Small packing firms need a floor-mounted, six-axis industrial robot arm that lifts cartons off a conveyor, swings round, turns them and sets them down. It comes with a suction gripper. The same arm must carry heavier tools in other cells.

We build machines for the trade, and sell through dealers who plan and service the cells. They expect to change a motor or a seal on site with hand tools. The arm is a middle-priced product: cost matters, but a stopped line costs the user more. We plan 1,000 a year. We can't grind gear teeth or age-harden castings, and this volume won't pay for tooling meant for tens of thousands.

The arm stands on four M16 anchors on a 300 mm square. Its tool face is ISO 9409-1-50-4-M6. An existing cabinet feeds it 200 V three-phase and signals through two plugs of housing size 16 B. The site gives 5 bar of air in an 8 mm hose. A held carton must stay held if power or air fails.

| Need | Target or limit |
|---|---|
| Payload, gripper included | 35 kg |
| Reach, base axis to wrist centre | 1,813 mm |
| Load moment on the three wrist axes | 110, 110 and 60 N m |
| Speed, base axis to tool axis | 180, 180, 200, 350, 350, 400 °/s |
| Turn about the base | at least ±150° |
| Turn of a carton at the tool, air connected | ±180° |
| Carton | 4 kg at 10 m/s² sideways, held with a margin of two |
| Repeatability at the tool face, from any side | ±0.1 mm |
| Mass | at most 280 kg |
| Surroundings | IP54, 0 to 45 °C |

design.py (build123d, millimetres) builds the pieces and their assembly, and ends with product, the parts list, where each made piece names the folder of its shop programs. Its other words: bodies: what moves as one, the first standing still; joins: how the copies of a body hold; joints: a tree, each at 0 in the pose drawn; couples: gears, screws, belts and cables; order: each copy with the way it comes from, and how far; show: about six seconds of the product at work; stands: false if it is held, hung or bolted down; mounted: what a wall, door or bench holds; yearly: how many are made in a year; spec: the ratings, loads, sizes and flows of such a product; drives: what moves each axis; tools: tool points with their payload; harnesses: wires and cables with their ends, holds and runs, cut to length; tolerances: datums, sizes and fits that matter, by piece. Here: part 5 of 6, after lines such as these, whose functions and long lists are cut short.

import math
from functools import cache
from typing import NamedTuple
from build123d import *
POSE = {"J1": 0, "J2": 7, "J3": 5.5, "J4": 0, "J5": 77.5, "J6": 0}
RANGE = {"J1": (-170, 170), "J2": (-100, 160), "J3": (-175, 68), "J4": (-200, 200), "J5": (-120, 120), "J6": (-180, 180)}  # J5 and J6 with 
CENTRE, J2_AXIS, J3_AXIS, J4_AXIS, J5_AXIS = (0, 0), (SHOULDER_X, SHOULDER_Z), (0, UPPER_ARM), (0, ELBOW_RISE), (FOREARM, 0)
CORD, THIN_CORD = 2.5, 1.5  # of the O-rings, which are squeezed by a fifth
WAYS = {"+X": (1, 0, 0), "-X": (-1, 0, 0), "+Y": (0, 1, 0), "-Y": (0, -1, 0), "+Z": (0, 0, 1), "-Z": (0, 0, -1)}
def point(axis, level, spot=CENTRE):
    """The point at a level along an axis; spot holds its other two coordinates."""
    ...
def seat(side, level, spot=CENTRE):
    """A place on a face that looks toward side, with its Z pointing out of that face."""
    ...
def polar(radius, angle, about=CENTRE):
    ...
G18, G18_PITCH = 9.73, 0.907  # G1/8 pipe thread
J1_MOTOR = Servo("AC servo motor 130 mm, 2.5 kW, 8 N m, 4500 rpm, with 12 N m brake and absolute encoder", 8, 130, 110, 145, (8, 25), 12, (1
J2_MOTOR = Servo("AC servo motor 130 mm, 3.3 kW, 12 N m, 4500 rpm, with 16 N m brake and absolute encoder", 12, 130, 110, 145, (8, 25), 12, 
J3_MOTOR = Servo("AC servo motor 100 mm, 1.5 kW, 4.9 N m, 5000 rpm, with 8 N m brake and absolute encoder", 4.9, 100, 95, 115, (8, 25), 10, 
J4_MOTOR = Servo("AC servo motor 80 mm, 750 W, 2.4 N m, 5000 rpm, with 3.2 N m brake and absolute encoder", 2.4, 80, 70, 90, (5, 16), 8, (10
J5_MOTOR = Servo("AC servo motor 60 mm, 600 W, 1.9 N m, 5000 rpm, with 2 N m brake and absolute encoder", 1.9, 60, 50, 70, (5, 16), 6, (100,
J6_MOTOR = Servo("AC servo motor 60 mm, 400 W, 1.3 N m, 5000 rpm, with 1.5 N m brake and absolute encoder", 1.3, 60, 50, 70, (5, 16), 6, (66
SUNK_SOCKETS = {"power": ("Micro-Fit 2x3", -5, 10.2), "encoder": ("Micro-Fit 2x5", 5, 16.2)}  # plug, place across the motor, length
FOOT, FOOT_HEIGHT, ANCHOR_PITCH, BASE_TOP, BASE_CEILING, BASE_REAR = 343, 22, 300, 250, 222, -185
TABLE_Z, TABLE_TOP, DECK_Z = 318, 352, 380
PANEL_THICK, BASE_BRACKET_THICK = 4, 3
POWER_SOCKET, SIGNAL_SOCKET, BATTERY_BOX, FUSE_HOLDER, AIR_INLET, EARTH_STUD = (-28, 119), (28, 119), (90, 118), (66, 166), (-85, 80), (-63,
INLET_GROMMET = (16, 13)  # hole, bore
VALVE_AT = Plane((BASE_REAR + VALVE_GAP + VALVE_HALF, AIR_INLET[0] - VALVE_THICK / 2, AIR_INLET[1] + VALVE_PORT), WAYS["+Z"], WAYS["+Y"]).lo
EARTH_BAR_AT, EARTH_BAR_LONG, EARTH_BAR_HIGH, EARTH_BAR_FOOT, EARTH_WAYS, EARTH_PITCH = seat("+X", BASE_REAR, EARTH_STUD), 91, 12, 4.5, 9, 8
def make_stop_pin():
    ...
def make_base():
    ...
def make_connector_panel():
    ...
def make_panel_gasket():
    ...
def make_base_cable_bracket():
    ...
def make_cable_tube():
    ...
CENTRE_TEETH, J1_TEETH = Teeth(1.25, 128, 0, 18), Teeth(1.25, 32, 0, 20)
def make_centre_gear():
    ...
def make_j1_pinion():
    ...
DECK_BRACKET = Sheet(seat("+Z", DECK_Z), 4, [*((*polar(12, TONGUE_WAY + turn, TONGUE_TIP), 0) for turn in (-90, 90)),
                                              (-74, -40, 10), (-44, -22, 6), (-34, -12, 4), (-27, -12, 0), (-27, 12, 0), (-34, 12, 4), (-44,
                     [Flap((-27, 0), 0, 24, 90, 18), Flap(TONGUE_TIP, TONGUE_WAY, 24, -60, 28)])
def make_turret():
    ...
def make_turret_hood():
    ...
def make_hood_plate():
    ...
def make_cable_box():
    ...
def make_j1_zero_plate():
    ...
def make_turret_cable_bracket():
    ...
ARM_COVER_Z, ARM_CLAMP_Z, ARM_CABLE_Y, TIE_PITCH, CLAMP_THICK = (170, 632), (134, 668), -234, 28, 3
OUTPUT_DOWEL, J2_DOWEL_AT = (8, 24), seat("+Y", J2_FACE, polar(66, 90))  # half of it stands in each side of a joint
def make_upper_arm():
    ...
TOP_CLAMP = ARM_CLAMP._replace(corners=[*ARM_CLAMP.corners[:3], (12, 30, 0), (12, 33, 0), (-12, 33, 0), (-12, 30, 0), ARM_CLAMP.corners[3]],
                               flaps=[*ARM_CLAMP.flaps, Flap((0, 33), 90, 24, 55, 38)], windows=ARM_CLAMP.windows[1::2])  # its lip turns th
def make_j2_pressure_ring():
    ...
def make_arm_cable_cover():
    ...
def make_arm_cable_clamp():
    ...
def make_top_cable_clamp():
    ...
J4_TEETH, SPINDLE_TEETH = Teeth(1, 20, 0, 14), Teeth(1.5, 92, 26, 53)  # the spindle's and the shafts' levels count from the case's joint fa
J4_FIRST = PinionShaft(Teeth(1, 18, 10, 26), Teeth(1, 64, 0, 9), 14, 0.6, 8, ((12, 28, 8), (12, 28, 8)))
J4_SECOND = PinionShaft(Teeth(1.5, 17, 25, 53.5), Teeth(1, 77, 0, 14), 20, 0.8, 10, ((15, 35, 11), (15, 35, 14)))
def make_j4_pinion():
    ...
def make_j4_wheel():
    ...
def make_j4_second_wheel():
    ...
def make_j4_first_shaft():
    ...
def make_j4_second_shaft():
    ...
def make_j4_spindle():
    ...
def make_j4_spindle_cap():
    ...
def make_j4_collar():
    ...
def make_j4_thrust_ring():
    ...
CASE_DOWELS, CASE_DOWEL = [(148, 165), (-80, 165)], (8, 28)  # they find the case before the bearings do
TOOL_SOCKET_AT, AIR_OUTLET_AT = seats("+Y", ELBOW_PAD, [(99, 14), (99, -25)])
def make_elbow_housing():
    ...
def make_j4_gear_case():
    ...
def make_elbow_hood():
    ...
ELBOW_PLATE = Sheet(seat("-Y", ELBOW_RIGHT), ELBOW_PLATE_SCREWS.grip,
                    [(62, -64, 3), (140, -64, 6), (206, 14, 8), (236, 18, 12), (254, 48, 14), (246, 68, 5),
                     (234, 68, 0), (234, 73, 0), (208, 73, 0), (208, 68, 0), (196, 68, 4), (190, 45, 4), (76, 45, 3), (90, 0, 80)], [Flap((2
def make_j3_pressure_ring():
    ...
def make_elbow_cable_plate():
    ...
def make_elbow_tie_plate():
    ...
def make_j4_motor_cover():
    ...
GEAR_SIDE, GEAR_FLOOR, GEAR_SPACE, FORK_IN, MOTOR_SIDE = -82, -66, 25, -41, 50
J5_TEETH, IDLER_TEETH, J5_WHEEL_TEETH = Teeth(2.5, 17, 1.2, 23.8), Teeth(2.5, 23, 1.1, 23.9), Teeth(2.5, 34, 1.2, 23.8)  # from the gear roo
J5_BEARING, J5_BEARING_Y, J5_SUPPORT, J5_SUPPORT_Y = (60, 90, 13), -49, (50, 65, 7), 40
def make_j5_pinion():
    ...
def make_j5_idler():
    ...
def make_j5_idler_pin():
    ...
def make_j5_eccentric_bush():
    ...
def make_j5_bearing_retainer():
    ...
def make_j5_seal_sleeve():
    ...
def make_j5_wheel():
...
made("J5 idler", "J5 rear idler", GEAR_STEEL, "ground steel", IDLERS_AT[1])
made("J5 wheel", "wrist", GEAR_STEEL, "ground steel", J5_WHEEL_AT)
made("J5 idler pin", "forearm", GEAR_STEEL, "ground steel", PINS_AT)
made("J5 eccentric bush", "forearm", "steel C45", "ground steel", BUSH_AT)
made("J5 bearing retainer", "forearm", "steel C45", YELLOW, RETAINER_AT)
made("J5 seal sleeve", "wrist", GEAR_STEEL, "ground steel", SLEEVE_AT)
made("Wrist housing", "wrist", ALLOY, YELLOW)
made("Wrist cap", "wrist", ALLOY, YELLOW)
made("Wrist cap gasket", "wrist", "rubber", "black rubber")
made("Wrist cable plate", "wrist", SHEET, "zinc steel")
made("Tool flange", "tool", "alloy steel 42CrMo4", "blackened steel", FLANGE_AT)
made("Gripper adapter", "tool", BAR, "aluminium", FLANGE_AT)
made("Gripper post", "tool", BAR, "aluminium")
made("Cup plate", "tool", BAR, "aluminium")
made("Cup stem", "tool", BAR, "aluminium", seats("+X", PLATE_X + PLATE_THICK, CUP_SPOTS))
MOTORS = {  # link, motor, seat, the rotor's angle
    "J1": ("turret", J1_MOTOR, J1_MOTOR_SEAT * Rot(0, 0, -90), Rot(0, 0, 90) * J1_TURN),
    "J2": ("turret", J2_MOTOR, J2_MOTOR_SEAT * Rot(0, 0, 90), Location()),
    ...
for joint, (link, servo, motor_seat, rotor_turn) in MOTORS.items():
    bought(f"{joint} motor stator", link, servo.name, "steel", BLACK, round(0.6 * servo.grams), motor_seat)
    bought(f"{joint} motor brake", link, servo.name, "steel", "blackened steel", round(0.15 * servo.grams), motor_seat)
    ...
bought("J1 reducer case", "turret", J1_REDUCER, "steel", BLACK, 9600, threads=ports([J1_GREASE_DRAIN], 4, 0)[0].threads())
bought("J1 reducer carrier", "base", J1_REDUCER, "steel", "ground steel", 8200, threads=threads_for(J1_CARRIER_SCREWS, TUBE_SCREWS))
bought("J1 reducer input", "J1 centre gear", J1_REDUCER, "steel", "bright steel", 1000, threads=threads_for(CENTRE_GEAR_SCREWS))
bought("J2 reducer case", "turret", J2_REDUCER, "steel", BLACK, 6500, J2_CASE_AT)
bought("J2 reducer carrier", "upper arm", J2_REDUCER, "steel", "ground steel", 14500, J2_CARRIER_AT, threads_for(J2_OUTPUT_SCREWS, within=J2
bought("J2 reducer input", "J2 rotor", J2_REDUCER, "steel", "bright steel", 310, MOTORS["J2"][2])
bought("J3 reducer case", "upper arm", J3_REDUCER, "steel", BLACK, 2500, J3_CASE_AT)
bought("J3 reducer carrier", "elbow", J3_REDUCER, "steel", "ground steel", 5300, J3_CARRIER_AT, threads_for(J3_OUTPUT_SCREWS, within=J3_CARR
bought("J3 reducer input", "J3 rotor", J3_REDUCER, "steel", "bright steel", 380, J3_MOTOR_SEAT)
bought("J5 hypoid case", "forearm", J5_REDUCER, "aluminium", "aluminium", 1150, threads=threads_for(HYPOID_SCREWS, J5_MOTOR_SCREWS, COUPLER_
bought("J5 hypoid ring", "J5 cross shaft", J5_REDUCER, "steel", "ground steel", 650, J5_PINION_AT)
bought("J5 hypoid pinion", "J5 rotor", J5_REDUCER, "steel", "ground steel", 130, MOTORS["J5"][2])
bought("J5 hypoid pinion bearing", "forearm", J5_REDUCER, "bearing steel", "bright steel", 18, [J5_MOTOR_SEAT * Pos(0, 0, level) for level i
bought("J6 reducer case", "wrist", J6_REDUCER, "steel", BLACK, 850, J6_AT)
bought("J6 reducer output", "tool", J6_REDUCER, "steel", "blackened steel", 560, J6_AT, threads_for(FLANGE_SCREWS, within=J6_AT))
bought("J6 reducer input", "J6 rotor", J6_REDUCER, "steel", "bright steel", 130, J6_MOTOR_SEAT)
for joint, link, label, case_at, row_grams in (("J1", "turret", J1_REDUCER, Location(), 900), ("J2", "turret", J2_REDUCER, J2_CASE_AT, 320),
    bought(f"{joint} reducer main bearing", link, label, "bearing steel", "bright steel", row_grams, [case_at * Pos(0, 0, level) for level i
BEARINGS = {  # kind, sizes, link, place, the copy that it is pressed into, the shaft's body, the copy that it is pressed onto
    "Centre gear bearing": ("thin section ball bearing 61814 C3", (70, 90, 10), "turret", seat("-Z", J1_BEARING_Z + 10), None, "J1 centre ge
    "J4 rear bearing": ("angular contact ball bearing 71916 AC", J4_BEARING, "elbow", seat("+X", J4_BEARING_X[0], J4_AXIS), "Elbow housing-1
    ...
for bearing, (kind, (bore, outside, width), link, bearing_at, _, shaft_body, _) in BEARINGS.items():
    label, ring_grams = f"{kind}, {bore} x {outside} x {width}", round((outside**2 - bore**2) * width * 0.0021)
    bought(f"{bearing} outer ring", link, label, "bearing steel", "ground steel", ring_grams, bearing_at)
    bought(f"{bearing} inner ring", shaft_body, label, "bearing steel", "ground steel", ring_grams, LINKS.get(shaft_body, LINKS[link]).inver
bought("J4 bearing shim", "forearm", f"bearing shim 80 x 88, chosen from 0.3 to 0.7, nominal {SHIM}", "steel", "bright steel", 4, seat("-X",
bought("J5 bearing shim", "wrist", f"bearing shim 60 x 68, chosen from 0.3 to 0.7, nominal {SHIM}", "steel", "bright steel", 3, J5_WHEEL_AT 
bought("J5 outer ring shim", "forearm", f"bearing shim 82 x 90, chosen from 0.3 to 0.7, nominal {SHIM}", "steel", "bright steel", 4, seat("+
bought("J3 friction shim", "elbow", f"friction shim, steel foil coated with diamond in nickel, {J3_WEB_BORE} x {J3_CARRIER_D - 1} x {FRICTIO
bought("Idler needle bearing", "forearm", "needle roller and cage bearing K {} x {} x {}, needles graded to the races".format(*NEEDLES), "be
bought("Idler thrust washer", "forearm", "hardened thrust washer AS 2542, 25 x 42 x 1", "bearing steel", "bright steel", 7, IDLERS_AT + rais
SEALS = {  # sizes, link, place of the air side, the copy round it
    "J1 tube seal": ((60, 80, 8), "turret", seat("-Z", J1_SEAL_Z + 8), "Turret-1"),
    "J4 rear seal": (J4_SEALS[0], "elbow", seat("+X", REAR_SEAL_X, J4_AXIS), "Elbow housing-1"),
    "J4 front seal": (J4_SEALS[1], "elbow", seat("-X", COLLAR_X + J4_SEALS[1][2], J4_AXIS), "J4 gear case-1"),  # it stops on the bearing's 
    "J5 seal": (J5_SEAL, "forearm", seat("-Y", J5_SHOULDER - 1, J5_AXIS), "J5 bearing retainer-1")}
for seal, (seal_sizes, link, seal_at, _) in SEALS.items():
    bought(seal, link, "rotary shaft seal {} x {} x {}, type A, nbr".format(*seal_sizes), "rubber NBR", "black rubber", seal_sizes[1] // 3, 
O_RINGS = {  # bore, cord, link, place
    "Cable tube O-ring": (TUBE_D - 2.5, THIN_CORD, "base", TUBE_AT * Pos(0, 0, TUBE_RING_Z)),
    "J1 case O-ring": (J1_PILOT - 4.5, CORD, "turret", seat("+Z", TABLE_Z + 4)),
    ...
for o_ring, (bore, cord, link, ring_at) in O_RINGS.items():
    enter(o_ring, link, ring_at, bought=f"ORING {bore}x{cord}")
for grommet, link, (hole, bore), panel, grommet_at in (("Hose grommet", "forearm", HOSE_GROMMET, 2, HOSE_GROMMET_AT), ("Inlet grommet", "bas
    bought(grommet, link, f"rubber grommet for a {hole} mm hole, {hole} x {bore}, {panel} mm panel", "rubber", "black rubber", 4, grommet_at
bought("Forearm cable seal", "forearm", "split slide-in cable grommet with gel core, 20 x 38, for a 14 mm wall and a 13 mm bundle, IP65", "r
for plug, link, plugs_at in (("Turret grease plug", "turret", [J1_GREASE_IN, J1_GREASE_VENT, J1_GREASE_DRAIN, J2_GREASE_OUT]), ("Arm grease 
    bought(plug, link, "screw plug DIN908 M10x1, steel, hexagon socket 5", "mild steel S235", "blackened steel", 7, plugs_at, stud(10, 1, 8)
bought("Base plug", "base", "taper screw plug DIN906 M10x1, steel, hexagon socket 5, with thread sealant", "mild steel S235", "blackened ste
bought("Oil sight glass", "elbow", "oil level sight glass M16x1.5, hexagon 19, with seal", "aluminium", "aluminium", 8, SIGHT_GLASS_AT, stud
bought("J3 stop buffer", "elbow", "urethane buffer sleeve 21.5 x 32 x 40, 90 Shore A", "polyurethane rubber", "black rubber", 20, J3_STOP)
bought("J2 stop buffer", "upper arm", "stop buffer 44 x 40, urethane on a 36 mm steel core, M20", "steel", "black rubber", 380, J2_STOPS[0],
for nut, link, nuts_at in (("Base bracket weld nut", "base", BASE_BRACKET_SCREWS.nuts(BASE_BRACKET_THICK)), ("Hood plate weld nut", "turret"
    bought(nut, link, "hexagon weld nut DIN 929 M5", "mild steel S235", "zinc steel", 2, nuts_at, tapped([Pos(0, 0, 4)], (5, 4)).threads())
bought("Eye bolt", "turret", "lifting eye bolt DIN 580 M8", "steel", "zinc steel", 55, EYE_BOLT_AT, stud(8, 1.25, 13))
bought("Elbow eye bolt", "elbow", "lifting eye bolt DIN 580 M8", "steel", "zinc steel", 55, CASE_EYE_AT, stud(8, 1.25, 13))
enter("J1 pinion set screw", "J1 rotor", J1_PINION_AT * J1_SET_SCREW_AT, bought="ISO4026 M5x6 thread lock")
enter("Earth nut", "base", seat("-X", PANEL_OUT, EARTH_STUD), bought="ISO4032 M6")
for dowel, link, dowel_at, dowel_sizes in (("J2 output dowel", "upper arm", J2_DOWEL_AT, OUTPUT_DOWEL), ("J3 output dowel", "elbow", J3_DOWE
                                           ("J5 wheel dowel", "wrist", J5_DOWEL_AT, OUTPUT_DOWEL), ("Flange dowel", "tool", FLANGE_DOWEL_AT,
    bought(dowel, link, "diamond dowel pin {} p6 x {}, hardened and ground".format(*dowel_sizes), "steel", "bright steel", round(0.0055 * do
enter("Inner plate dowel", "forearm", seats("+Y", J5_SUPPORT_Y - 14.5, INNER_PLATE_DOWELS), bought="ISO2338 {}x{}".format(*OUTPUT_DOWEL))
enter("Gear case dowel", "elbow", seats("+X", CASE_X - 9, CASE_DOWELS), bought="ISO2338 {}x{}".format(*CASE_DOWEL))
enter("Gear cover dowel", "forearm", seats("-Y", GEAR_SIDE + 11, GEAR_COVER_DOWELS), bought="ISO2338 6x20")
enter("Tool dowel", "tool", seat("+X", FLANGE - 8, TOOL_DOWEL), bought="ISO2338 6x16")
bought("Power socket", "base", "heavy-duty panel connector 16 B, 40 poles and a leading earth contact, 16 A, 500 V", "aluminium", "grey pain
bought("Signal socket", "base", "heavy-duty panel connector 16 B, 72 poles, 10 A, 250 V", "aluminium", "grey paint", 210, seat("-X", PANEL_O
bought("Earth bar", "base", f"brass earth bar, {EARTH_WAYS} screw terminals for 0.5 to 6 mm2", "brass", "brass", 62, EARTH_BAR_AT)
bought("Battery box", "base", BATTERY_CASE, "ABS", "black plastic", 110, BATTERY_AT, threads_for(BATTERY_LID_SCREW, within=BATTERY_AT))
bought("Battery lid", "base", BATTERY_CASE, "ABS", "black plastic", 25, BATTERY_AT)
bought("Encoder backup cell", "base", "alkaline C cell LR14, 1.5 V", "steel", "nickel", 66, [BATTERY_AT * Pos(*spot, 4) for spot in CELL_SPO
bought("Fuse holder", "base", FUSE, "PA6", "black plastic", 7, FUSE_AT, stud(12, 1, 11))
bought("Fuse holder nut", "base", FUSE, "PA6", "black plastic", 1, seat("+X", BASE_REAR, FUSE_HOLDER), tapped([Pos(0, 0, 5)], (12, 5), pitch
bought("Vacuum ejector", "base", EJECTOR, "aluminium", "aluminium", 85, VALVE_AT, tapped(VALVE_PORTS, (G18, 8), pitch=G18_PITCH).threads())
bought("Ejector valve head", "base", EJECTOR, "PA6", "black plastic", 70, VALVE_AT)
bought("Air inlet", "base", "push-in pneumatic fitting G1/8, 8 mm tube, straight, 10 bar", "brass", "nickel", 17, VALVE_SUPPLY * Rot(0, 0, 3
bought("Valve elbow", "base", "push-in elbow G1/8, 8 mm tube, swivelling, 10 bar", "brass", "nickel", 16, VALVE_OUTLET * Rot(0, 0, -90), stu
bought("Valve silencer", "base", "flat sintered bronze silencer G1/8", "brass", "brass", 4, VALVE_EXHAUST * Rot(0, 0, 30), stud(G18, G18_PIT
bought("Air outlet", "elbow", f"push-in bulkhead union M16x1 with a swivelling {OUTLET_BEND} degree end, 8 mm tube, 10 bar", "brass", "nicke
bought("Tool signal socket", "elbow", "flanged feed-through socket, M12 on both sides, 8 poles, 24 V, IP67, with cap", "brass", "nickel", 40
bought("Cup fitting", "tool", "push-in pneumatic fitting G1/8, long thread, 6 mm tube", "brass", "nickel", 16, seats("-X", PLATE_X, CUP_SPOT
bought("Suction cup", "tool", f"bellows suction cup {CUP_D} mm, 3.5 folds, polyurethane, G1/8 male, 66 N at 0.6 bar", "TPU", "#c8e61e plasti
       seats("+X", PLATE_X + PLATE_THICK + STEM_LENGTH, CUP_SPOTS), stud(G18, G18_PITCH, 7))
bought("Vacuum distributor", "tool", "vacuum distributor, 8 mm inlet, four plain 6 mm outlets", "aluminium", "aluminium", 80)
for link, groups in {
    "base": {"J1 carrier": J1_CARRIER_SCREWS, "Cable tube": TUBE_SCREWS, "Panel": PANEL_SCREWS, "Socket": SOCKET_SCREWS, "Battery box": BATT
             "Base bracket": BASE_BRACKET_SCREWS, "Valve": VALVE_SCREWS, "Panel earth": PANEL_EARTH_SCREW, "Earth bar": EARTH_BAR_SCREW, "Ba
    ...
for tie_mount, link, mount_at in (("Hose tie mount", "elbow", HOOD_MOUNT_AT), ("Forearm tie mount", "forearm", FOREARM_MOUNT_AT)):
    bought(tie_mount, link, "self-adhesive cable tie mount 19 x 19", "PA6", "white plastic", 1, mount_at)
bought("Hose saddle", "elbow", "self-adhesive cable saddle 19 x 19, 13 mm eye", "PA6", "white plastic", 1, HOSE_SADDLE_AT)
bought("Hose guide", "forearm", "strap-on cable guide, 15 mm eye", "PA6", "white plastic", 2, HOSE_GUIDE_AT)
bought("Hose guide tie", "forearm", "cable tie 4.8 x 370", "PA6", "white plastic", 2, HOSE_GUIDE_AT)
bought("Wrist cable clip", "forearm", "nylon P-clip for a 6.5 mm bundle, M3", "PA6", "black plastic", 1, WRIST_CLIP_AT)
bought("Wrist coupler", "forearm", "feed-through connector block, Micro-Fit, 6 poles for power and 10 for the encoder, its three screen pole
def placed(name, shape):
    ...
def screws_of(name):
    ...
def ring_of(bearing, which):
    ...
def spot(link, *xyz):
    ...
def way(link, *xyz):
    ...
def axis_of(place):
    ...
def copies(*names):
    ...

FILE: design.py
# ---------------------------------------------------------------- wiring
# The controller stands in a cabinet of its own and is left out. Its mains breaker, its amplifier's current limits and its fuses guard what it feeds to the two sockets on the base:
#   200 V three-phase from its six-axis amplifier, one output a motor: J1 8 A (25 at peak), J2 10 A (35, limited to 16, and to 11 when it brakes), J3 6 A (18), J4 3.5 A (10), J5 3 A (9), J6 2.2 A (7)
#   90 V from its brake relays, 0.3 A a brake, in the motor's cable; the stop buttons and the gate open the amplifier's contactors and these relays, in two channels
#   5 V, 0.2 A an encoder, with one serial pair each; 6 V from the four cells, through the fuse on the panel, keeps the count while the power is off
#   24 V, 1 A, with three inputs and three outputs, to the tool socket on the elbow
#   24 V, 0.2 A, with two outputs and one input, to the ejector behind the panel. It draws while its valves are dead, so the cups keep their load when power or a wire fails;
#   one output stops it and one blows the load off. If the air fails, its non-return valve shuts the vacuum in. Its switch lets the arm move off only at 0.6 bar, and stops it when that is lost, unless the air has failed and the arm is setting its carton down.
#   All four cups are open to the line, with no check valves: one that doesn't seal leaves under 0.2 bar at the switch
# Protective earth comes in on the power socket's leading contact, and goes from the earth bar to the leading, shell-bonded contact of each motor's plug; J6's plastic plugs take it to the motor's frame on pin 4.
M23_PINS, FIVE_AND_EARTH, SIX_PINS = (1, 2, 6, "PE", 4, 5), (1, 2, 3, "PE", 4, 5), (1, 2, 3, 4, 5, 6)  # of U, V, W, earth, brake + and brake -
MOTOR_WIRES = {  # plug, mm2, A, pins
    "J1": ("M23 6", 2.5, 8, M23_PINS), "J2": ("M23 6", 2.5, 10, M23_PINS), "J3": ("M17 6", 1.5, 6, FIVE_AND_EARTH),
    "J4": ("M12 6", 0.75, 3.5, FIVE_AND_EARTH), "J5": ("M12 6", 0.75, 3, FIVE_AND_EARTH), "J6": ("Micro-Fit 2x3", 0.5, 2.2, SIX_PINS)}
ENCODER_CORES = [("5V", "red", 0.2), ("0V", "black", 0.2), ("RD+", "green", 0.02), ("RD-", "yellow", 0.02), ("BAT+", "orange", 0.001), ("BAT-", "grey", 0.001)]
ENCODER_SUPPLY, ENCODER_CABLE_D = 0.34, 5.2  # mm2 of the 5 V pair in the arm's cables, and their diameter
TOOL_CORES = [("+24V", "brown", 1), ("0V", "blue", 1), ("RI1", "white", 0.02), ("RI2", "green", 0.02), ("RI3", "yellow", 0.02), ("RO1", "grey", 0.2), ("RO2", "pink", 0.2), ("RO3", "red", 0.2)]
EJECTOR_CORES = [("+24V", "brown", 0.2), ("VAC OFF", "white", 0.06), ("0V", "blue", 0.2), ("VAC OK", "black", 0.02), ("BLOW", "grey", 0.06)]

def motor_wires(joint, kind="flex"):
    """Each as pin, net, wire and amps."""
    _, mm2, amps, pins = MOTOR_WIRES[joint]
    wires = [*((f"{joint} {phase}", f"{mm2} mm2 {kind} 600 V {colour}", amps) for phase, colour in zip("UVW", ("red", "white", "black"))),
             ("PE", f"{mm2} mm2 {kind} 600 V green-yellow", 0), (f"{joint} BK+", f"AWG22 {kind} brown", 0.3), (f"{joint} BK-", f"AWG22 {kind} blue", 0.3)]
    return [(pin, *wire) for pin, wire in zip(pins, wires)]


def encoder_cores(joint):
    return [(net if "BAT" in net else f"{joint} {net}", colour, amps) for net, colour, amps in ENCODER_CORES]


def cable(kind, start, end, cores, first_pin, screen=()):
    """screen: the contacts that take it at the start and at the end."""
    return {"kind": kind, "from": start, "to": end,
            "cores": [*([net, str(first_pin + k), str(k + 1), colour, amps] for k, (net, colour, amps) in enumerate(cores)), *([["SCREEN", *map(str, screen), "screen", 0]] if screen else [])]}


def encoder_cable(k, joint):
    """Its supply pair is heavier than the other two, as an encoder needs its 5 V within 5 %; thin-walled cores keep it slim enough for J4's twist."""
    cores = [(net, f"{colour} {ENCODER_SUPPLY} mm2" if n < 2 else colour, amps) for n, (net, colour, amps) in enumerate(encoder_cores(joint))]
    return cable(f"4x0.14+2x{ENCODER_SUPPLY} screened twisted pair ETFE robot cable", "signal", f"{joint} encoder", cores, 6 * k + 1, (50 + k, 7)) | {"d": ENCODER_CABLE_D}


def screened_pair(k):
    """One of the J6 encoder's three pairs; each screen has a contact of its own at both ends."""
    cores = [[net, str(n + 1), str(n + 1), colour, amps] for n, (net, colour, amps) in enumerate(encoder_cores("J6"))][2 * k:2 * k + 2]
    return {"kind": "2x0.08 screened twisted pair PTFE robot cable 600 V", "d": 2.2, "from": "encoder", "to": "motor encoder", "cores": [*cores, ["SCREEN", str(k + 7), str(k + 7), "screen", 0]]}


def hose(d, bore, start, end, colour="white"):
    return {"kind": f"PU hose {d}x{bore} {colour}", "d": d, "from": start, "to": end}


def end_at(link, on, by, at, out, **more):
    return {"on": f"{on}-1" if on in PLACES else on, "by": by, "at": spot(link, *at), "out": way(link, *out), **more}


def mouth(link, on, place, height):
    return end_at(link, on, "fitting", (place * Pos(0, 0, height)).position, place.z_axis.direction)


def motor_plug(joint, power):
    link, servo, place, _ = MOTORS[joint]
    return end_at(link, f"{joint} motor stator", MOTOR_WIRES[joint][0] if power else "M12 8", (place * Pos(*servo.socket(power))).position, place.z_axis.direction * servo.facing,
                  **({"amps": 8, "keyed": "M-coded"} if power and joint in ("J4", "J5") else {}))


def earth_ring(link, name, out):
    place = SCREWS[name].places[0]
    return end_at(link, name, "ring M6", place.position, WAYS[out], row=way(link, *place.z_axis.direction))


def hold(link, at, along, tie=None):
    return {**({"tie": tie} if tie else {}), "at": spot(link, *at), "along": way(link, *along)}


def tie_on_lip(link, sheet, height, copy):
    """A tie round a bracket's last flange, which points the bundle into its loop."""
    lip = sheet.flaps[-1]
    place = sheet.place * lip.folded(sheet.thickness) * Pos(0, lip.length - 10, height)
    return hold(link, place.position, place.y_axis.direction, copy)


def braided(*via):
    return {"via": list(via), "cover": "braid"}


def led(link, *spots):
    return [spot(link, *xyz) for xyz in spots]


def behind_panel(where, by=1):
    return BASE_REAR + by, *where


ARM_HARNESS = {
    "name": "Arm", "after": "Elbow plate screw-1",
    "ends": {
        "power": end_at("base", "Connector panel", "heavy-duty 40", behind_panel(POWER_SOCKET), WAYS["+X"], drawn="Power socket-1", amps=16, fitted_in_place=True),
        "signal": end_at("base", "Connector panel", "heavy-duty 72", behind_panel(SIGNAL_SOCKET), WAYS["+X"], drawn="Signal socket-1", amps=10, fitted_in_place=True),
        "cells": end_at("base", "Battery box", "spade 2.8", (BATTERY_AT * Pos(0, 4)).position, WAYS["+X"]),
        "fuse": end_at("base", "Fuse holder", "spade 4.8", (FUSE_AT * Pos(0, 0, -FUSE_DEEP)).position, WAYS["+X"]),
        "earth bar": end_at("base", "Earth bar", "ferrule", (EARTH_BAR_AT * Pos(EARTH_BAR_LONG / 2, 0, EARTH_BAR_HIGH)).position, WAYS["+X"], row=way("base", 0, 1, 0), pitch=EARTH_PITCH),
        "base earth": earth_ring("base", "Base earth screw", "-X"),
        "arm earth": earth_ring("upper arm", "Arm earth screw", "-Z"),  # the other links are earthed through their motors
        "valve": end_at("base", "Ejector valve head", "M12 5", (VALVE_AT * VALVE_SOCKET).position, WAYS["+X"]),
        "air in": mouth("base", "Valve elbow", VALVE_OUTLET * Rot(0, 0, -90) * ELBOW_MOUTH, 0),
        **{f"{joint} {name}": motor_plug(joint, name == "power") for joint in list(MOTORS)[:5] for name in ("power", "encoder")},
        "J6 power": end_at("forearm", "Wrist coupler", "Micro-Fit 2x3", (COUPLER_X - 10, 46, 10), WAYS["-X"], row=way("forearm", 0, 0, 1)),
        "J6 encoder": end_at("forearm", "Wrist coupler", "Micro-Fit 2x5", (COUPLER_X - 10, 46, -10), WAYS["-X"], row=way("forearm", 0, 0, 1)),
        "tool": end_at("elbow", "Tool signal socket", "M12 8", (TOOL_SOCKET_AT * Pos(0, 0, -10)).position, WAYS["-Y"], keyed="male, where the encoders' are female"),
        "air out": mouth("elbow", "Air outlet", AIR_OUTLET_AT * Rot(180, 0, 0), 16)},
    "holds": {
        "fan": hold("base", (-98, 0, 85), (1, 0, 0)),
        "base": hold("base", (-66, 0, 83), (1, 0, 0), "Base cable bracket-1"),
        "waist": hold("turret", (-4, 0, 398), (0, 0, 1), "Turret cable bracket-1"),
        "tongue": tie_on_lip("turret", DECK_BRACKET, DECK_BRACKET.thickness + 12.5, "Turret cable bracket-1"),
        **{f"clamp {k + 1}": hold("upper arm", (0, ARM_CABLE_Y, ARM_CLAMP_Z[row] + side * TIE_PITCH / 2), (0, 0, 1), ("Arm cable clamp-1", "Top cable clamp-1")[row])
           for k, (row, side) in enumerate(((0, -1), (0, 1), (1, -1)))},
        "lip": tie_on_lip("upper arm", TOP_CLAMP._replace(place=Pos(0, 0, ARM_CLAMP_Z[1]) * TOP_CLAMP.place), -12.5, "Top cable clamp-1"),
        "plate": tie_on_lip("elbow", ELBOW_PLATE, -12.5, "Elbow cable plate-1"),
        "room": hold("elbow", (108, -25, -2), (-0.3, 1, 0)) | {"body": "elbow"},
        "roof": hold("elbow", (69, 1, 72), (-0.25, 0, 1), "Elbow tie plate-1"),
        "forearm": hold("forearm", (424, *CABLE_SEAL_SPOT), (1, 0, 0), "Forearm tie plate-1"),
        "seal": hold("forearm", (sum(BULKHEAD) / 2, *CABLE_SEAL_SPOT), (1, 0, 0)) | {"by": "Forearm cable seal-1"}},
    "runs": [
        braided("power", 103, "fan"), ["signal", 104, "fan"], ["cells", 138, "fan"], ["fuse", 133, "fan"], ["earth bar", 125, "fan"], ["base earth", 188, "fan"],
        ["valve", 130, "fan"], ["air in", 79, "fan"], ["clamp 2", 60, "arm earth"],
        braided("fan", 32, "base", 590, *led("base", (0, 0, 66), (70, 0, 45), (112, 0, 85), (70, 0, 150), (8, 0, 230), (0, 0, 330)), "waist"),  # a loop in the base takes up J1's turn
        braided("waist", 94, "J1 power"), ["waist", 112, "J1 encoder"],
        braided("waist", 215, *led("turret", (60, 35, 444)), "J2 power"), ["waist", 265, *led("turret", (60, 25, 440), (140, 70, 440)), "J2 encoder"],
        {"via": ["waist", 222, *led("turret", (-45, -15, 438), (-108, -52, 412)), "tongue"], "cover": "grey sleeve"},
        {"via": ["tongue", 665, *led("turret", (-140, -140, 295), (-55, -200, 245), (55, -238, 310), (120, -236, 500)), "clamp 1"], "cover": "grey sleeve"},
        braided("clamp 1", TIE_PITCH, "clamp 2", ARM_CLAMP_Z[1] - ARM_CLAMP_Z[0] - TIE_PITCH, "clamp 3"),
        {"via": ["clamp 3", 92, "lip", 470, *led("elbow", (25, -310, -40), (90, -335, -5), (165, -285, 55), (210, -175, 110)), "plate"], "cover": "grey sleeve"},
        {"via": ["plate", 235, *led("elbow", (224, -72, 50), (180, -71, -2)), "room"], "cover": "grey sleeve"},
        braided("room", 102, "J3 power"), ["room", 115, "J3 encoder"], ["room", 135, "tool"], ["room", 195, "air out"], braided("room", 116, *led("elbow", (82, 8, 20)), "roof"),
        braided("room", 250, *led("elbow", (72, 50, 50), (62, 52, 110)), "J4 power"), ["room", 235, *led("elbow", (72, 42, 50), (60, 50, 100)), "J4 encoder"],
        braided("roof", 494, *led("elbow", (62, 0, 128), (120, 0, 146), (220, 0, 150)), "forearm"),
        braided("forearm", sum(BULKHEAD) / 2 - 424, "seal"), braided("seal", 90, "J5 power"), ["seal", 100, "J5 encoder"],
        braided("seal", 205, *led("forearm", (520, 44, 14)), "J6 power"), ["seal", 210, *led("forearm", (520, 44, 0)), "J6 encoder"]],
    "cables": [
        *(encoder_cable(k, joint) for k, joint in enumerate(MOTOR_WIRES)),
        cable("8x0.14 screened robot cable", "signal", "tool", TOOL_CORES, 37), hose(8, 6, "air in", "air out", "grey")],
    "wires": [  # loose, fine-stranded wires bear the twist in the waist and the forearm
        *(["PE", f"earth bar.{k + 1}", to, "2.5 mm2 flex green-yellow"] for k, to in enumerate(("power.PE", "base earth.1", "arm earth.1"))),
        *([net, f"signal.{45 + k}", f"valve.{k + 1}", f"AWG24 {colour}", amps] for k, (net, colour, amps) in enumerate(EJECTOR_CORES)),
        *([net, f"earth bar.{k + 4}" if net == "PE" else f"power.{6 * k + n + 1}", f"{joint} power.{pin}", wire, amps]
          for k, joint in enumerate(MOTOR_WIRES) for n, (pin, net, wire, amps) in enumerate(motor_wires(joint))),
        *([net, ("fuse.1", "cells.1")[n], f"signal.{6 * k + n + 5}", f"AWG26 {colour}", amps] for k in range(len(MOTORS)) for n, (net, colour, amps) in enumerate(ENCODER_CORES[4:]))]}

BATTERY_LEAD = {
    "name": "Battery lead", "after": "Battery box screw-1",
    "ends": {"cells": end_at("base", "Battery box", "solder", (BATTERY_AT * Pos(0, -4)).position, WAYS["+X"]),
             "fuse": end_at("base", "Fuse holder", "solder", (FUSE_AT * Pos(0, 5, 6 - FUSE_DEEP)).position, WAYS["-Z"])},
    "runs": [["cells", 58, "fuse"]],
    "wires": [["CELL+", "cells.1", "fuse.1", "AWG22 red", 0.006]]}

# A plugged lead crosses J5 as a hairspring: fine PTFE wires for the motor, and three screened pairs on plugs of their own for the encoder.
# It is tied to the wrist and clipped to the forearm, and opens from two turns to one over the range, without twist.
SPIRAL = [polar(15 + k, 45 * k - 20 - POSE["J5"], J5_AXIS) for k in range(12)]
WRIST_HARNESS = {
    "name": "Wrist", "after": "Hose plate screw-1",
    "ends": {"power": end_at("forearm", "Wrist coupler", "Micro-Fit 2x3", (COUPLER_X + 10, 46, 10), WAYS["+X"], row=way("forearm", 0, 0, 1)),
             "encoder": end_at("forearm", "Wrist coupler", "Micro-Fit 2x5", (COUPLER_X + 10, 46, -10), WAYS["+X"], row=way("forearm", 0, 0, 1)),
             **{f"motor {name}": end_at("wrist", "J6 motor stator", plug, (J6_MOTOR_SEAT * Pos(J6_MOTOR.square / 2, aside, J6_MOTOR.mouth)).position, WAYS["+Y"], row=way("wrist", 1, 0, 0))
                for name, (plug, aside, _) in SUNK_SOCKETS.items()}},
    "holds": {"clip": hold("forearm", (WRIST_CLIP_AT * Pos(0, 0, WRIST_BUNDLE / 2 + 1)).position, (1, 0, 0)) | {"by": "Wrist cable clip-1"},
              "hub": hold("wrist", point("Y", WRIST_BOSS_Y + 1.7 + WRIST_BUNDLE / 2, CABLE_PLATE_TIE), (1, 0, 0), "Wrist cable plate-1")},
    "runs": [braided("power", 145, *led("forearm", (712, 55, 10)), "clip"), ["encoder", 150, *led("forearm", (712, 55, -6)), "clip"],
             braided("clip", 240, *led("forearm", *(point("Y", MOTOR_SIDE + 4.5, at) for at in SPIRAL[::-1])), "hub"), ["hub", 30, "motor power"], ["hub", 24, "motor encoder"]],
    "cables": [screened_pair(k) for k in range(3)],
    "wires": [[net, f"power.{pin}", f"motor power.{pin}", wire, amps] for pin, net, wire, amps in motor_wires("J6", "flex PTFE")]}

# The hose is tied on both sides of J4, so that only its twist passes through the spindle and the wrist can't push slack in there.
# It hangs free round the wrist and gives J6 half a turn each way, which turns a carton to any angle; the controller's range keeps within that.
THROUGH_SADDLE = [(HOSE_SADDLE_AT * Pos(x, 0, HOSE_OVER_MOUNT)).position for x in (-12, 12)]
TOOL_HOSE = {
    "name": "Tool air",
    "ends": {"outlet": mouth("elbow", "Air outlet", AIR_OUTLET_AT * OUTLET_MOUTH, 0), "distributor": mouth("tool", "Vacuum distributor", DISTRIBUTOR_INLET, INLET_PROUD)},
    "holds": {name: hold(link, (place * Pos(0, 0, HOSE_OVER_MOUNT)).position, place.x_axis.direction, f"{mount}-1")
              for name, link, mount, place in (("hood", "elbow", "Hose tie mount", HOOD_MOUNT_AT), ("forearm", "forearm", "Forearm tie mount", FOREARM_MOUNT_AT))},
    "runs": [["outlet", 560, *led("elbow", (100, 227, -112), (89, 246, -201), (37, 218, -270), (-33, 164, -262), (-74, 132, -186)), "hood",
              885, *led("elbow", (-82, 122, -22), *THROUGH_SADDLE, (-62, 2, 105), (0, -12, 150), (85, -8, 158), (220, 0, 160)), *led("forearm", (360, 22, -10), (415, 53, 0)), "forearm",
              835, *led("forearm", (650, 79, 2), (745, 81, 1), (778, 82, -1), (815, 115, -45), (830, 170, -120), (790, 190, -205), (750, 120, -228), (735, 45, -218), (785, 3, -192)),
              "distributor"]],
    "cables": [hose(8, 6, "outlet", "distributor")]}

CUP_HOSES = [{"name": f"Cup hose {k + 1}", "ends": {"distributor": mouth("tool", "Vacuum distributor", outlet, 4), "cup": mouth("tool", f"Cup fitting-{k + 1}", seat("-X", PLATE_X, cup), 19)},
              "runs": [["distributor", 145 if cup[1] > 0 else 106, "cup"]], "cables": [hose(6, 4, "distributor", "cup")]} for k, (outlet, cup) in enumerate(zip(DISTRIBUTOR_OUTLETS, CUP_SPOTS))]
HARNESSES = [BATTERY_LEAD, ARM_HARNESS, WRIST_HARNESS, TOOL_HOSE, *CUP_HOSES]

# ---------------------------------------------------------------- product
J4_RATIO = J4_FIRST.wheel.count * J4_SECOND.wheel.count * SPINDLE_TEETH.count / (J4_TEETH.count * J4_FIRST.teeth.count * J4_SECOND.teeth.count)
DRIVES = {  # overall ratio, efficiency, the gearing's peak torque
    "J1": (J1_RATIO * CENTRE_TEETH.count / J1_TEETH.count, 0.83, 2450), "J2": (J2_RATIO, 0.85, 3700), "J3": (J3_RATIO, 0.85, 1450),
    "J4": (J4_RATIO, 0.9, 380), "J5": (HYPOID_RATIO * J5_WHEEL_TEETH.count / J5_TEETH.count, 0.8, 300), "J6": (J6_RATIO, 0.8, 156)}
AXES = {"J1": "+Z", "J2": "+Y", "J3": "+Y", "J4": "+X", "J5": "+Y", "J6": "+X"}
TOLERANCES = {  # both dowels of the inner plate are round, as they carry the wrist; its thickness and its pocket's depth set the step under the cover's gasket
    piece: {"datums": [[FORK_X - 4, J5_SUPPORT_Y, 22]],
            "features": [*({"at": list(point("Y", J5_SUPPORT_Y + inside, dowel)), "size": "H7", "position": 0.02} for dowel in INNER_PLATE_DOWELS), {"at": [ROOM_END + 3, MOTOR_SIDE, z], "place": 0.025}]}
    for piece, inside, z in (("Forearm", -5, 48), ("Wrist inner plate", 5, 40))}


def rated_torque(joint, ratio, efficiency):
    """What the motor gives at the joint, or what the reducer bears if that is less."""
    return min(round(MOTORS[joint][1].torque * ratio * efficiency), REDUCER_RATED.get(joint, math.inf))


def mesh(follows, drive, follower, driver, *between):
    return {"follows": follows, "drive": drive, "ratio": -driver.count / follower.count, "between": list(between)}


def unit(follows, drive, ratio, *between):
    return {"follows": follows, "drive": drive, "ratio": ratio, "between": copies(*between), "unit": True}


if __name__ == "__main__":
    assembly = Compound(children=[
        *placed("Base", make_base()),  # Base
        *placed("Connector panel", make_connector_panel()),  # Connector panel
        *placed("Panel gasket", make_panel_gasket()),  # Panel gasket
        *placed("Base cable bracket", make_base_cable_bracket()),  # Base cable bracket
        *placed("Cable tube", make_cable_tube()),  # Cable tube
        *placed("Stop pin", make_stop_pin()),  # Stop pin
        *placed("Centre gear", make_centre_gear()),  # Centre gear
        *placed("J1 pinion", make_j1_pinion()),  # J1 pinion
        *placed("Turret", make_turret()),  # Turret
        *placed("Turret hood", make_turret_hood()),  # Turret hood
        *placed("Hood plate", make_hood_plate()),  # Hood plate
        *placed("Cable box", make_cable_box()),  # Cable box
        *placed("Turret cable bracket", make_turret_cable_bracket()),  # Turret cable bracket
        *placed("J1 zero plate", make_j1_zero_plate()),  # J1 zero plate
        *placed("Upper arm", make_upper_arm()),  # Upper arm
        *placed("J2 pressure ring", make_j2_pressure_ring()),  # J2 pressure ring
        *placed("Arm cable cover", make_arm_cable_cover()),  # Arm cable cover
        *placed("Arm cable clamp", make_arm_cable_clamp()),  # Arm cable clamp
        *placed("Top cable clamp", make_top_cable_clamp()),  # Top cable clamp
        *placed("Elbow housing", make_elbow_housing()),  # Elbow housing
        *placed("J3 pressure ring", make_j3_pressure_ring()),  # J3 pressure ring
        *placed("J4 thrust ring", make_j4_thrust_ring()),  # J4 thrust ring
        *placed("Elbow hood", make_elbow_hood()),  # Elbow hood
        *placed("Elbow cable plate", make_elbow_cable_plate()),  # Elbow cable plate
        *placed("Elbow tie plate", make_elbow_tie_plate()),  # Elbow tie plate
        *placed("J4 gear case", make_j4_gear_case()),  # J4 gear case
        *placed("J4 motor cover", make_j4_motor_cover()),  # J4 motor cover
        *placed("J4 pinion", make_j4_pinion()),  # J4 pinion
        *placed("J4 pinion washer", make_end_washer()),  # J4 pinion washer

        *placed("J4 first shaft", make_j4_first_shaft()),  # J4 first shaft
        *placed("J4 second shaft", make_j4_second_shaft()),  # J4 second shaft
        *placed("J4 wheel", make_j4_wheel()),  # J4 wheel
        *placed("J4 wheel key", make_wheel_key(J4_FIRST)),  # J4 wheel key
        *placed("J4 second wheel", make_j4_second_wheel()),  # J4 second wheel
        *placed("J4 second wheel key", make_wheel_key(J4_SECOND)),  # J4 second wheel key
        *placed("J4 spindle", make_j4_spindle()),  # J4 spindle
        *placed("J4 spindle cap", make_j4_spindle_cap()),  # J4 spindle cap
        *placed("J4 collar", make_j4_collar()),  # J4 collar
        *placed("Forearm", make_forearm()),  # Forearm
        *placed("J5 gear cover", make_j5_gear_cover()),  # J5 gear cover
        *placed("Forearm cover", make_forearm_cover()),  # Forearm cover
        *placed("Forearm cover gasket", make_forearm_cover_gasket()),  # Forearm cover gasket
        *placed("Hose plate", make_hose_plate()),  # Hose plate
        *placed("Wrist lid", make_wrist_lid()),  # Wrist lid
        *placed("Wrist lid gasket", make_wrist_lid_gasket()),  # Wrist lid gasket
        *placed("Wrist inner plate", make_wrist_inner_plate()),  # Wrist inner plate
        *placed("Forearm tie plate", make_forearm_tie_plate()),  # Forearm tie plate
        *placed("J5 pinion", make_j5_pinion()),  # J5 pinion
        *placed("J5 idler", make_j5_idler()),  # J5 idler
        *placed("J5 wheel", make_j5_wheel()),  # J5 wheel
        *placed("J5 idler pin", make_j5_idler_pin()),  # J5 idler pin
        *placed("J5 eccentric bush", make_j5_eccentric_bush()),  # J5 eccentric bush
        *placed("J5 bearing retainer", make_j5_bearing_retainer()),  # J5 bearing retainer
        *placed("J5 seal sleeve", make_j5_seal_sleeve()),  # J5 seal sleeve
        *placed("Wrist housing", make_wrist_housing()),  # Wrist housing
        *placed("Wrist cap", make_wrist_cap()),  # Wrist cap
        *placed("Wrist cap gasket", make_wrist_cap_gasket()),  # Wrist cap gasket
        *placed("Wrist cable plate", make_wrist_cable_plate()),  # Wrist cable plate
        *placed("Tool flange", make_tool_flange()),  # Tool flange
        *placed("Gripper adapter", make_gripper_adapter()),  # Gripper adapter
        *placed("Gripper post", make_gripper_post()),  # Gripper post
        *placed("Cup plate", make_cup_plate()),  # Cup plate
        *placed("Cup stem", make_cup_stem()),  # Cup stem
        *placed("J1 motor stator", make_motor_stator(J1_MOTOR)),  # J1 motor stator
        *placed("J1 motor brake", make_motor_brake(J1_MOTOR)),  # J1 motor brake
        *placed("J1 motor encoder", make_motor_encoder(J1_MOTOR)),  # J1 motor encoder
        *placed("J1 motor board", make_motor_board(J1_MOTOR)),  # J1 motor board
        *placed("J1 motor rotor", make_motor_rotor(J1_MOTOR)),  # J1 motor rotor
        *placed("J1 motor O-ring", make_o_ring(J1_MOTOR.pilot - 2.5, THIN_CORD)),  # J1 motor O-ring
        *screws_of("J1 motor"),  # J1 motor screw
        *placed("J2 motor stator", make_motor_stator(J2_MOTOR)),  # J2 motor stator
        *placed("J2 motor brake", make_motor_brake(J2_MOTOR)),  # J2 motor brake
        *placed("J2 motor encoder", make_motor_encoder(J2_MOTOR)),  # J2 motor encoder
        *placed("J2 motor board", make_motor_board(J2_MOTOR)),  # J2 motor board
        *placed("J2 motor rotor", make_motor_rotor(J2_MOTOR)),  # J2 motor rotor
        *screws_of("J2 input"),  # J2 input screw
        *placed("J2 motor O-ring", make_o_ring(J2_MOTOR.pilot - 2.5, THIN_CORD)),  # J2 motor O-ring
        *screws_of("J2 motor"),  # J2 motor screw
        *placed("J3 motor stator", make_motor_stator(J3_MOTOR)),  # J3 motor stator
        *placed("J3 motor brake", make_motor_brake(J3_MOTOR)),  # J3 motor brake
        *placed("J3 motor encoder", make_motor_encoder(J3_MOTOR)),  # J3 motor encoder
        *placed("J3 motor board", make_motor_board(J3_MOTOR)),  # J3 motor board
        *placed("J3 motor rotor", make_motor_rotor(J3_MOTOR)),  # J3 motor rotor
        *screws_of("J3 input"),  # J3 input screw
        *placed("J3 motor O-ring", make_o_ring(J3_MOTOR.pilot - 2.5, THIN_CORD)),  # J3 motor O-ring
        *screws_of("J3 motor"),  # J3 motor screw
        *placed("J4 motor stator", make_motor_stator(J4_MOTOR)),  # J4 motor stator
        *placed("J4 motor brake", make_motor_brake(J4_MOTOR)),  # J4 motor brake
        *placed("J4 motor encoder", make_motor_encoder(J4_MOTOR)),  # J4 motor encoder
        *placed("J4 motor board", make_motor_board(J4_MOTOR)),  # J4 motor board
        *placed("J4 motor rotor", make_motor_rotor(J4_MOTOR)),  # J4 motor rotor
        *screws_of("J4 input"),  # J4 input screw
        *placed("J4 motor O-ring", make_o_ring(J4_MOTOR.pilot - 2.5, THIN_CORD)),  # J4 motor O-ring
        *screws_of("J4 motor"),  # J4 motor screw
        *placed("J5 motor stator", make_motor_stator(J5_MOTOR)),  # J5 motor stator
        *placed("J5 motor brake", make_motor_brake(J5_MOTOR)),  # J5 motor brake
        *placed("J5 motor encoder", make_motor_encoder(J5_MOTOR)),  # J5 motor encoder
        *placed("J5 motor board", make_motor_board(J5_MOTOR)),  # J5 motor board
        *placed("J5 motor rotor", make_motor_rotor(J5_MOTOR)),  # J5 motor rotor
        *placed("J5 motor O-ring", make_o_ring(J5_MOTOR.pilot - 2.5, THIN_CORD)),  # J5 motor O-ring
        *screws_of("J5 motor"),  # J5 motor screw
        *placed("J6 motor stator", make_motor_stator(J6_MOTOR)),  # J6 motor stator
        *placed("J6 motor brake", make_motor_brake(J6_MOTOR)),  # J6 motor brake
        *placed("J6 motor encoder", make_motor_encoder(J6_MOTOR)),  # J6 motor encoder
        *placed("J6 motor board", make_motor_board(J6_MOTOR)),  # J6 motor board
        *placed("J6 motor rotor", make_motor_rotor(J6_MOTOR)),  # J6 motor rotor
        *screws_of("J6 input"),  # J6 input screw
        *placed("J6 motor O-ring", make_o_ring(J6_MOTOR.pilot - 2.5, THIN_CORD)),  # J6 motor O-ring
        *screws_of("J6 motor"),  # J6 motor screw
        *placed("J1 reducer case", make_j1_reducer_case()),  # J1 reducer case
        *placed("J1 reducer carrier", make_j1_reducer_carrier()),  # J1 reducer carrier
        *placed("J1 reducer input", make_j1_reducer_input()),  # J1 reducer input
        *placed("J2 reducer case", make_j2_reducer_case()),  # J2 reducer case
        *placed("J2 reducer carrier", make_j2_reducer_carrier()),  # J2 reducer carrier
        *placed("J2 reducer input", reducer_input(J2_MOTOR)),  # J2 reducer input
        *placed("J3 reducer case", make_j3_reducer_case()),  # J3 reducer case
        *placed("J3 reducer carrier", make_j3_reducer_carrier()),  # J3 reducer carrier
        *placed("J3 reducer input", reducer_input(J3_MOTOR)),  # J3 reducer input
        *placed("J5 hypoid case", make_hypoid_case()),  # J5 hypoid case
        *placed("J5 hypoid ring", make_hypoid_ring()),  # J5 hypoid ring
        *placed("J5 hypoid pinion", make_hypoid_pinion()),  # J5 hypoid pinion
        *placed("J5 hypoid pinion bearing", make_main_bearing("J5")),  # J5 hypoid pinion bearing
        *placed("J6 reducer case", make_j6_reducer_case()),  # J6 reducer case
        *placed("J6 reducer output", make_j6_reducer_output()),  # J6 reducer output
        *placed("J6 reducer input", reducer_input(J6_MOTOR)),  # J6 reducer input
        *placed("J1 reducer main bearing", make_main_bearing("J1")),  # J1 reducer main bearing
        *placed("J2 reducer main bearing", make_main_bearing("J2")),  # J2 reducer main bearing
        *placed("J3 reducer main bearing", make_main_bearing("J3")),  # J3 reducer main bearing
        *placed("J6 reducer main bearing", make_main_bearing("J6")),  # J6 reducer main bearing
        *ring_of("Centre gear bearing", "outer"),  # Centre gear bearing outer ring
        *ring_of("Centre gear bearing", "inner"),  # Centre gear bearing inner ring
        *ring_of("J4 rear bearing", "outer"),  # J4 rear bearing outer ring
        *ring_of("J4 rear bearing", "inner"),  # J4 rear bearing inner ring
        *ring_of("J4 front bearing", "outer"),  # J4 front bearing outer ring
        *ring_of("J4 front bearing", "inner"),  # J4 front bearing inner ring
        *ring_of("J4 first shaft rear bearing", "outer"),  # J4 first shaft rear bearing outer ring
        *ring_of("J4 first shaft rear bearing", "inner"),  # J4 first shaft rear bearing inner ring
        *ring_of("J4 first shaft front bearing", "outer"),  # J4 first shaft front bearing outer ring
        *ring_of("J4 first shaft front bearing", "inner"),  # J4 first shaft front bearing inner ring
        *ring_of("J4 second shaft rear bearing", "outer"),  # J4 second shaft rear bearing outer ring
        *ring_of("J4 second shaft rear bearing", "inner"),  # J4 second shaft rear bearing inner ring
        *ring_of("J4 second shaft front bearing", "outer"),  # J4 second shaft front bearing outer ring
        *ring_of("J4 second shaft front bearing", "inner"),  # J4 second shaft front bearing inner ring
        *ring_of("J5 main bearing", "outer"),  # J5 main bearing outer ring
        *ring_of("J5 main bearing", "inner"),  # J5 main bearing inner ring
        *ring_of("J5 support bearing", "outer"),  # J5 support bearing outer ring
        *ring_of("J5 support bearing", "inner"),  # J5 support bearing inner ring
        *placed("J4 bearing shim", make_shim(80.1, 88)),  # J4 bearing shim
        *placed("J5 bearing shim", make_shim(60.1, 68)),  # J5 bearing shim
        *placed("J5 outer ring shim", make_shim(82.1, 90)),  # J5 outer ring shim
        *placed("J3 friction shim", make_friction_shim()),  # J3 friction shim
        *placed("Idler needle bearing", make_needle_cage()),  # Idler needle bearing
        *placed("Idler thrust washer", make_thrust_washer()),  # Idler thrust washer
        *placed("J1 tube seal", make_shaft_seal(*SEALS["J1 tube seal"][0])),  # J1 tube seal
        *placed("J4 rear seal", make_shaft_seal(*SEALS["J4 rear seal"][0])),  # J4 rear seal
        *placed("J4 front seal", make_shaft_seal(*SEALS["J4 front seal"][0])),  # J4 front seal
        *placed("J5 seal", make_shaft_seal(*SEALS["J5 seal"][0])),  # J5 seal
        *placed("Cable tube O-ring", make_o_ring(*O_RINGS["Cable tube O-ring"][:2])),  # Cable tube O-ring
        *placed("J1 case O-ring", make_o_ring(*O_RINGS["J1 case O-ring"][:2])),  # J1 case O-ring
        *placed("J2 case O-ring", make_o_ring(*O_RINGS["J2 case O-ring"][:2])),  # J2 case O-ring
        *placed("J2 carrier O-ring", make_o_ring(*O_RINGS["J2 carrier O-ring"][:2])),  # J2 carrier O-ring
        *placed("J2 port O-ring", make_o_ring(*O_RINGS["J2 port O-ring"][:2])),  # J2 port O-ring
        *placed("J3 case O-ring", make_o_ring(*O_RINGS["J3 case O-ring"][:2])),  # J3 case O-ring
        *placed("J3 carrier O-ring", make_o_ring(*O_RINGS["J3 carrier O-ring"][:2])),  # J3 carrier O-ring
        *placed("J4 spindle O-ring", make_o_ring(*O_RINGS["J4 spindle O-ring"][:2])),  # J4 spindle O-ring
        *placed("Hose grommet", make_grommet(*HOSE_GROMMET)),  # Hose grommet
        *placed("Inlet grommet", make_grommet(*INLET_GROMMET, PANEL_THICK, 1.5)),  # Inlet grommet
        *placed("Forearm cable seal", make_cable_seal()),  # Forearm cable seal
        *placed("Turret grease plug", make_plug()),  # Turret grease plug
        *placed("Arm grease plug", make_plug()),  # Arm grease plug
        *placed("Elbow plug", make_plug()),  # Elbow plug
        *placed("J5 oil plug", make_plug()),  # J5 oil plug
        *placed("Base plug", make_taper_plug()),  # Base plug
        *placed("Oil sight glass", make_sight_glass()),  # Oil sight glass
        *placed("J3 stop buffer", make_stop_sleeve()),  # J3 stop buffer
        *placed("J2 stop buffer", make_buffer(44, 40, 20, 30)),  # J2 stop buffer
        *placed("Base bracket weld nut", make_nut(5, 10, 4)),  # Base bracket weld nut
        *placed("Hood plate weld nut", make_nut(5, 10, 4)),  # Hood plate weld nut
        *placed("Eye bolt", make_eye_bolt()),  # Eye bolt
        *placed("Elbow eye bolt", make_eye_bolt()),  # Elbow eye bolt
        *placed("J1 pinion set screw", make_set_screw()),  # J1 pinion set screw
        *placed("Earth nut", make_nut(6, 10, 5.2)),  # Earth nut
        *placed("J2 output dowel", make_diamond_dowel(*OUTPUT_DOWEL)),  # J2 output dowel
        *placed("J3 output dowel", make_diamond_dowel(*OUTPUT_DOWEL)),  # J3 output dowel
        *placed("J5 wheel dowel", make_diamond_dowel(*OUTPUT_DOWEL)),  # J5 wheel dowel
        *placed("Flange dowel", make_diamond_dowel(*FLANGE_DOWEL)),  # Flange dowel
        *placed("Inner plate dowel", make_dowel(*OUTPUT_DOWEL)),  # Inner plate dowel
        *placed("Gear case dowel", make_dowel(*CASE_DOWEL)),  # Gear case dowel
        *placed("Gear cover dowel", make_dowel(6, 20)),  # Gear cover dowel
        *placed("Tool dowel", make_dowel(6, 16)),  # Tool dowel
        *placed("Power socket", make_panel_socket()),  # Power socket
        *placed("Signal socket", make_panel_socket()),  # Signal socket
        *placed("Earth bar", make_earth_bar()),  # Earth bar
        *placed("Battery box", make_battery_box()),  # Battery box
        *placed("Battery lid", make_battery_lid()),  # Battery lid
        *placed("Encoder backup cell", make_cell()),  # Encoder backup cell
        *placed("Fuse holder", make_fuse_holder()),  # Fuse holder
        *placed("Fuse holder nut", make_nut(12, 15, 5)),  # Fuse holder nut
        *placed("Vacuum ejector", make_ejector()),  # Vacuum ejector
        *placed("Ejector valve head", make_ejector_head()),  # Ejector valve head
        *placed("Air inlet", make_fitting(8, G18, 6, 14, 21)),  # Air inlet
        *placed("Valve elbow", make_valve_elbow()),  # Valve elbow
        *placed("Valve silencer", make_valve_silencer()),  # Valve silencer
        *placed("Air outlet", make_air_outlet()),  # Air outlet
        *placed("Tool signal socket", make_tool_socket()),  # Tool signal socket
        *placed("Cup fitting", make_fitting(6, G18, 13, 13, 19)),  # Cup fitting
        *placed("Suction cup", make_suction_cup()),  # Suction cup
        *placed("Vacuum distributor", make_distributor()),  # Vacuum distributor
        *screws_of("J1 carrier"),  # J1 carrier screw
        *screws_of("Cable tube"),  # Cable tube screw
        *screws_of("Panel"),  # Panel screw
        *screws_of("Socket"),  # Socket screw
        *screws_of("Battery box"),  # Battery box screw
        *screws_of("Battery lid"),  # Battery lid screw
        *screws_of("Base bracket"),  # Base bracket screw
        *screws_of("Valve"),  # Valve screw
        *screws_of("Panel earth"),  # Panel earth screw
        *screws_of("Earth bar"),  # Earth bar screw
        *screws_of("Base earth"),  # Base earth screw
        *screws_of("Centre gear"),  # Centre gear screw
        *screws_of("J1 case"),  # J1 case screw
        *screws_of("J2 case"),  # J2 case screw
        *screws_of("Turret bracket"),  # Turret bracket screw
        *screws_of("Zero plate"),  # Zero plate screw
        *screws_of("Hood plate"),  # Hood plate screw
        *screws_of("Cable box"),  # Cable box screw
        *screws_of("Turret hood"),  # Turret hood screw
        *screws_of("J2 output"),  # J2 output screw
        *screws_of("J3 case"),  # J3 case screw
        *screws_of("Arm cover"),  # Arm cover screw
        *screws_of("Arm clamp"),  # Arm clamp screw
        *screws_of("Arm earth"),  # Arm earth screw
        *screws_of("J3 output"),  # J3 output screw
        *screws_of("Gear case"),  # Gear case screw
        *screws_of("Elbow plate"),  # Elbow plate screw
        *screws_of("Elbow hood"),  # Elbow hood screw
        *screws_of("Motor cover"),  # Motor cover screw
        *screws_of("Cover ear"),  # Cover ear screw
        *screws_of("Elbow tie"),  # Elbow tie screw
        *screws_of("Thrust ring"),  # Thrust ring screw
        *screws_of("Tool socket"),  # Tool socket screw
        *screws_of("Spindle"),  # Spindle screw
        *screws_of("Hypoid"),  # Hypoid screw
        *screws_of("Coupler"),  # Coupler screw
        *screws_of("Gear cover"),  # Gear cover screw
        *screws_of("Forearm cover"),  # Forearm cover screw
        *screws_of("Cover boss"),  # Cover boss screw
        *screws_of("Hose plate"),  # Hose plate screw
        *screws_of("Wrist lid"),  # Wrist lid screw
        *screws_of("Inner plate"),  # Inner plate screw
        *screws_of("Tie plate"),  # Tie plate screw
        *screws_of("Cover nose"),  # Cover nose screw
        *screws_of("Idler pin"),  # Idler pin screw
        *screws_of("Retainer"),  # Retainer screw
        *screws_of("Wrist clip"),  # Wrist clip screw
        *screws_of("J5 wheel"),  # J5 wheel screw
        *screws_of("J6 case"),  # J6 case screw
        *screws_of("Wrist cap"),  # Wrist cap screw
        *screws_of("Cable plate"),  # Cable plate screw
        *screws_of("Flange"),  # Flange screw
        *screws_of("Gripper"),  # Gripper screw
        *screws_of("Post top"),  # Post top screw
        *screws_of("Post foot"),  # Post foot screw
        *screws_of("Distributor"),  # Distributor screw
        *placed("Hose tie mount", make_hose_tie_mount()),  # Hose tie mount
        *placed("Forearm tie mount", make_hose_tie_mount()),  # Forearm tie mount
        *placed("Hose saddle", make_hose_saddle()),  # Hose saddle
        *placed("Hose guide", make_hose_guide()),  # Hose guide
        *placed("Hose guide tie", make_hose_guide_tie()),  # Hose guide tie
        *placed("Wrist cable clip", make_wrist_clip()),  # Wrist cable clip
        *placed("Wrist coupler", make_wrist_coupler()),  # Wrist coupler
    ])

product = {
    "name": "Six-axis industrial robot arm, 35 kg, with suction gripper",
    "yearly": 1000,
    "pieces": PIECES,
    "bodies": BODIES,
    "joins": [
        ["Hose guide tie-1", "Forearm cover-1", "tie"], ["Hose guide tie-1", "Hose guide-1", "tie"], ["Hose tie mount-1", "Elbow hood-1", "glue"], ["Forearm tie mount-1", "Forearm cover-1", "glue"],
        ["Hose saddle-1", "Elbow hood-1", "glue"], ["Hose grommet-1", "Hose plate-1", "snap"], ["Inlet grommet-1", "Connector panel-1", "snap"],
        *([copy, host, "weld"] for name, host in (("Base bracket weld nut", "Base cable bracket-1"), ("Hood plate weld nut", "Hood plate-1")) for copy in copies(name)),
        *([f"{name} outer ring-1", row[4], "press"] for name, row in BEARINGS.items() if row[4]),
        *([f"{name} inner ring-1", row[6], "press"] for name, row in BEARINGS.items() if row[6]),
        *([f"{name}-1", row[3], "press"] for name, row in SEALS.items()),
        *([copy, host, "press"] for name, host in (("Stop pin-1", "Base-1"), ("Stop pin-2", "Turret-1"), ("Stop pin-3", "Elbow housing-1"), ("J3 stop buffer", "Stop pin-3"),
                                                   ("J2 output dowel", "Upper arm-1"), ("J3 output dowel", "Elbow housing-1"), ("J5 wheel dowel", "Wrist housing-1"), ("Inner plate dowel", "Forearm-1"),
                                                   ("J4 collar", "J4 spindle-1"), ("J5 seal sleeve", "Wrist housing-1"), ("Gear case dowel", "Elbow housing-1"), ("Gear cover dowel", "Forearm-1"),
                                                   ("Tool dowel", "Tool flange-1"), ("Flange dowel", "Tool flange-1"), ("J4 wheel-1", "J4 first shaft-1"), ("J4 second wheel", "J4 second shaft-1"),
                                                   ("J5 pinion", "J5 hypoid ring-1")) for copy in copies(name))],

    "joints": [  # the ranges are the controller's; the stops of J1 to J3 stand beyond them
        *({"name": name, "type": "hinge", "on": on, "moves": moves, "at": spot(moves, 0, 0, TABLE_Z * (name == "J1")), "axis": way(moves, *WAYS[AXES[name]]), "range": [end - POSE[name] for end in RANGE[name]]}
          for name, on, moves in zip(AXES, LINKS, list(LINKS)[1:])),
        *({"name": name, "type": "hinge", "on": link, "moves": name, "at": list((LINKS[link] * place).position), "axis": axis_of(LINKS[link] * place)} for name, (link, place) in SHAFTS.items())],
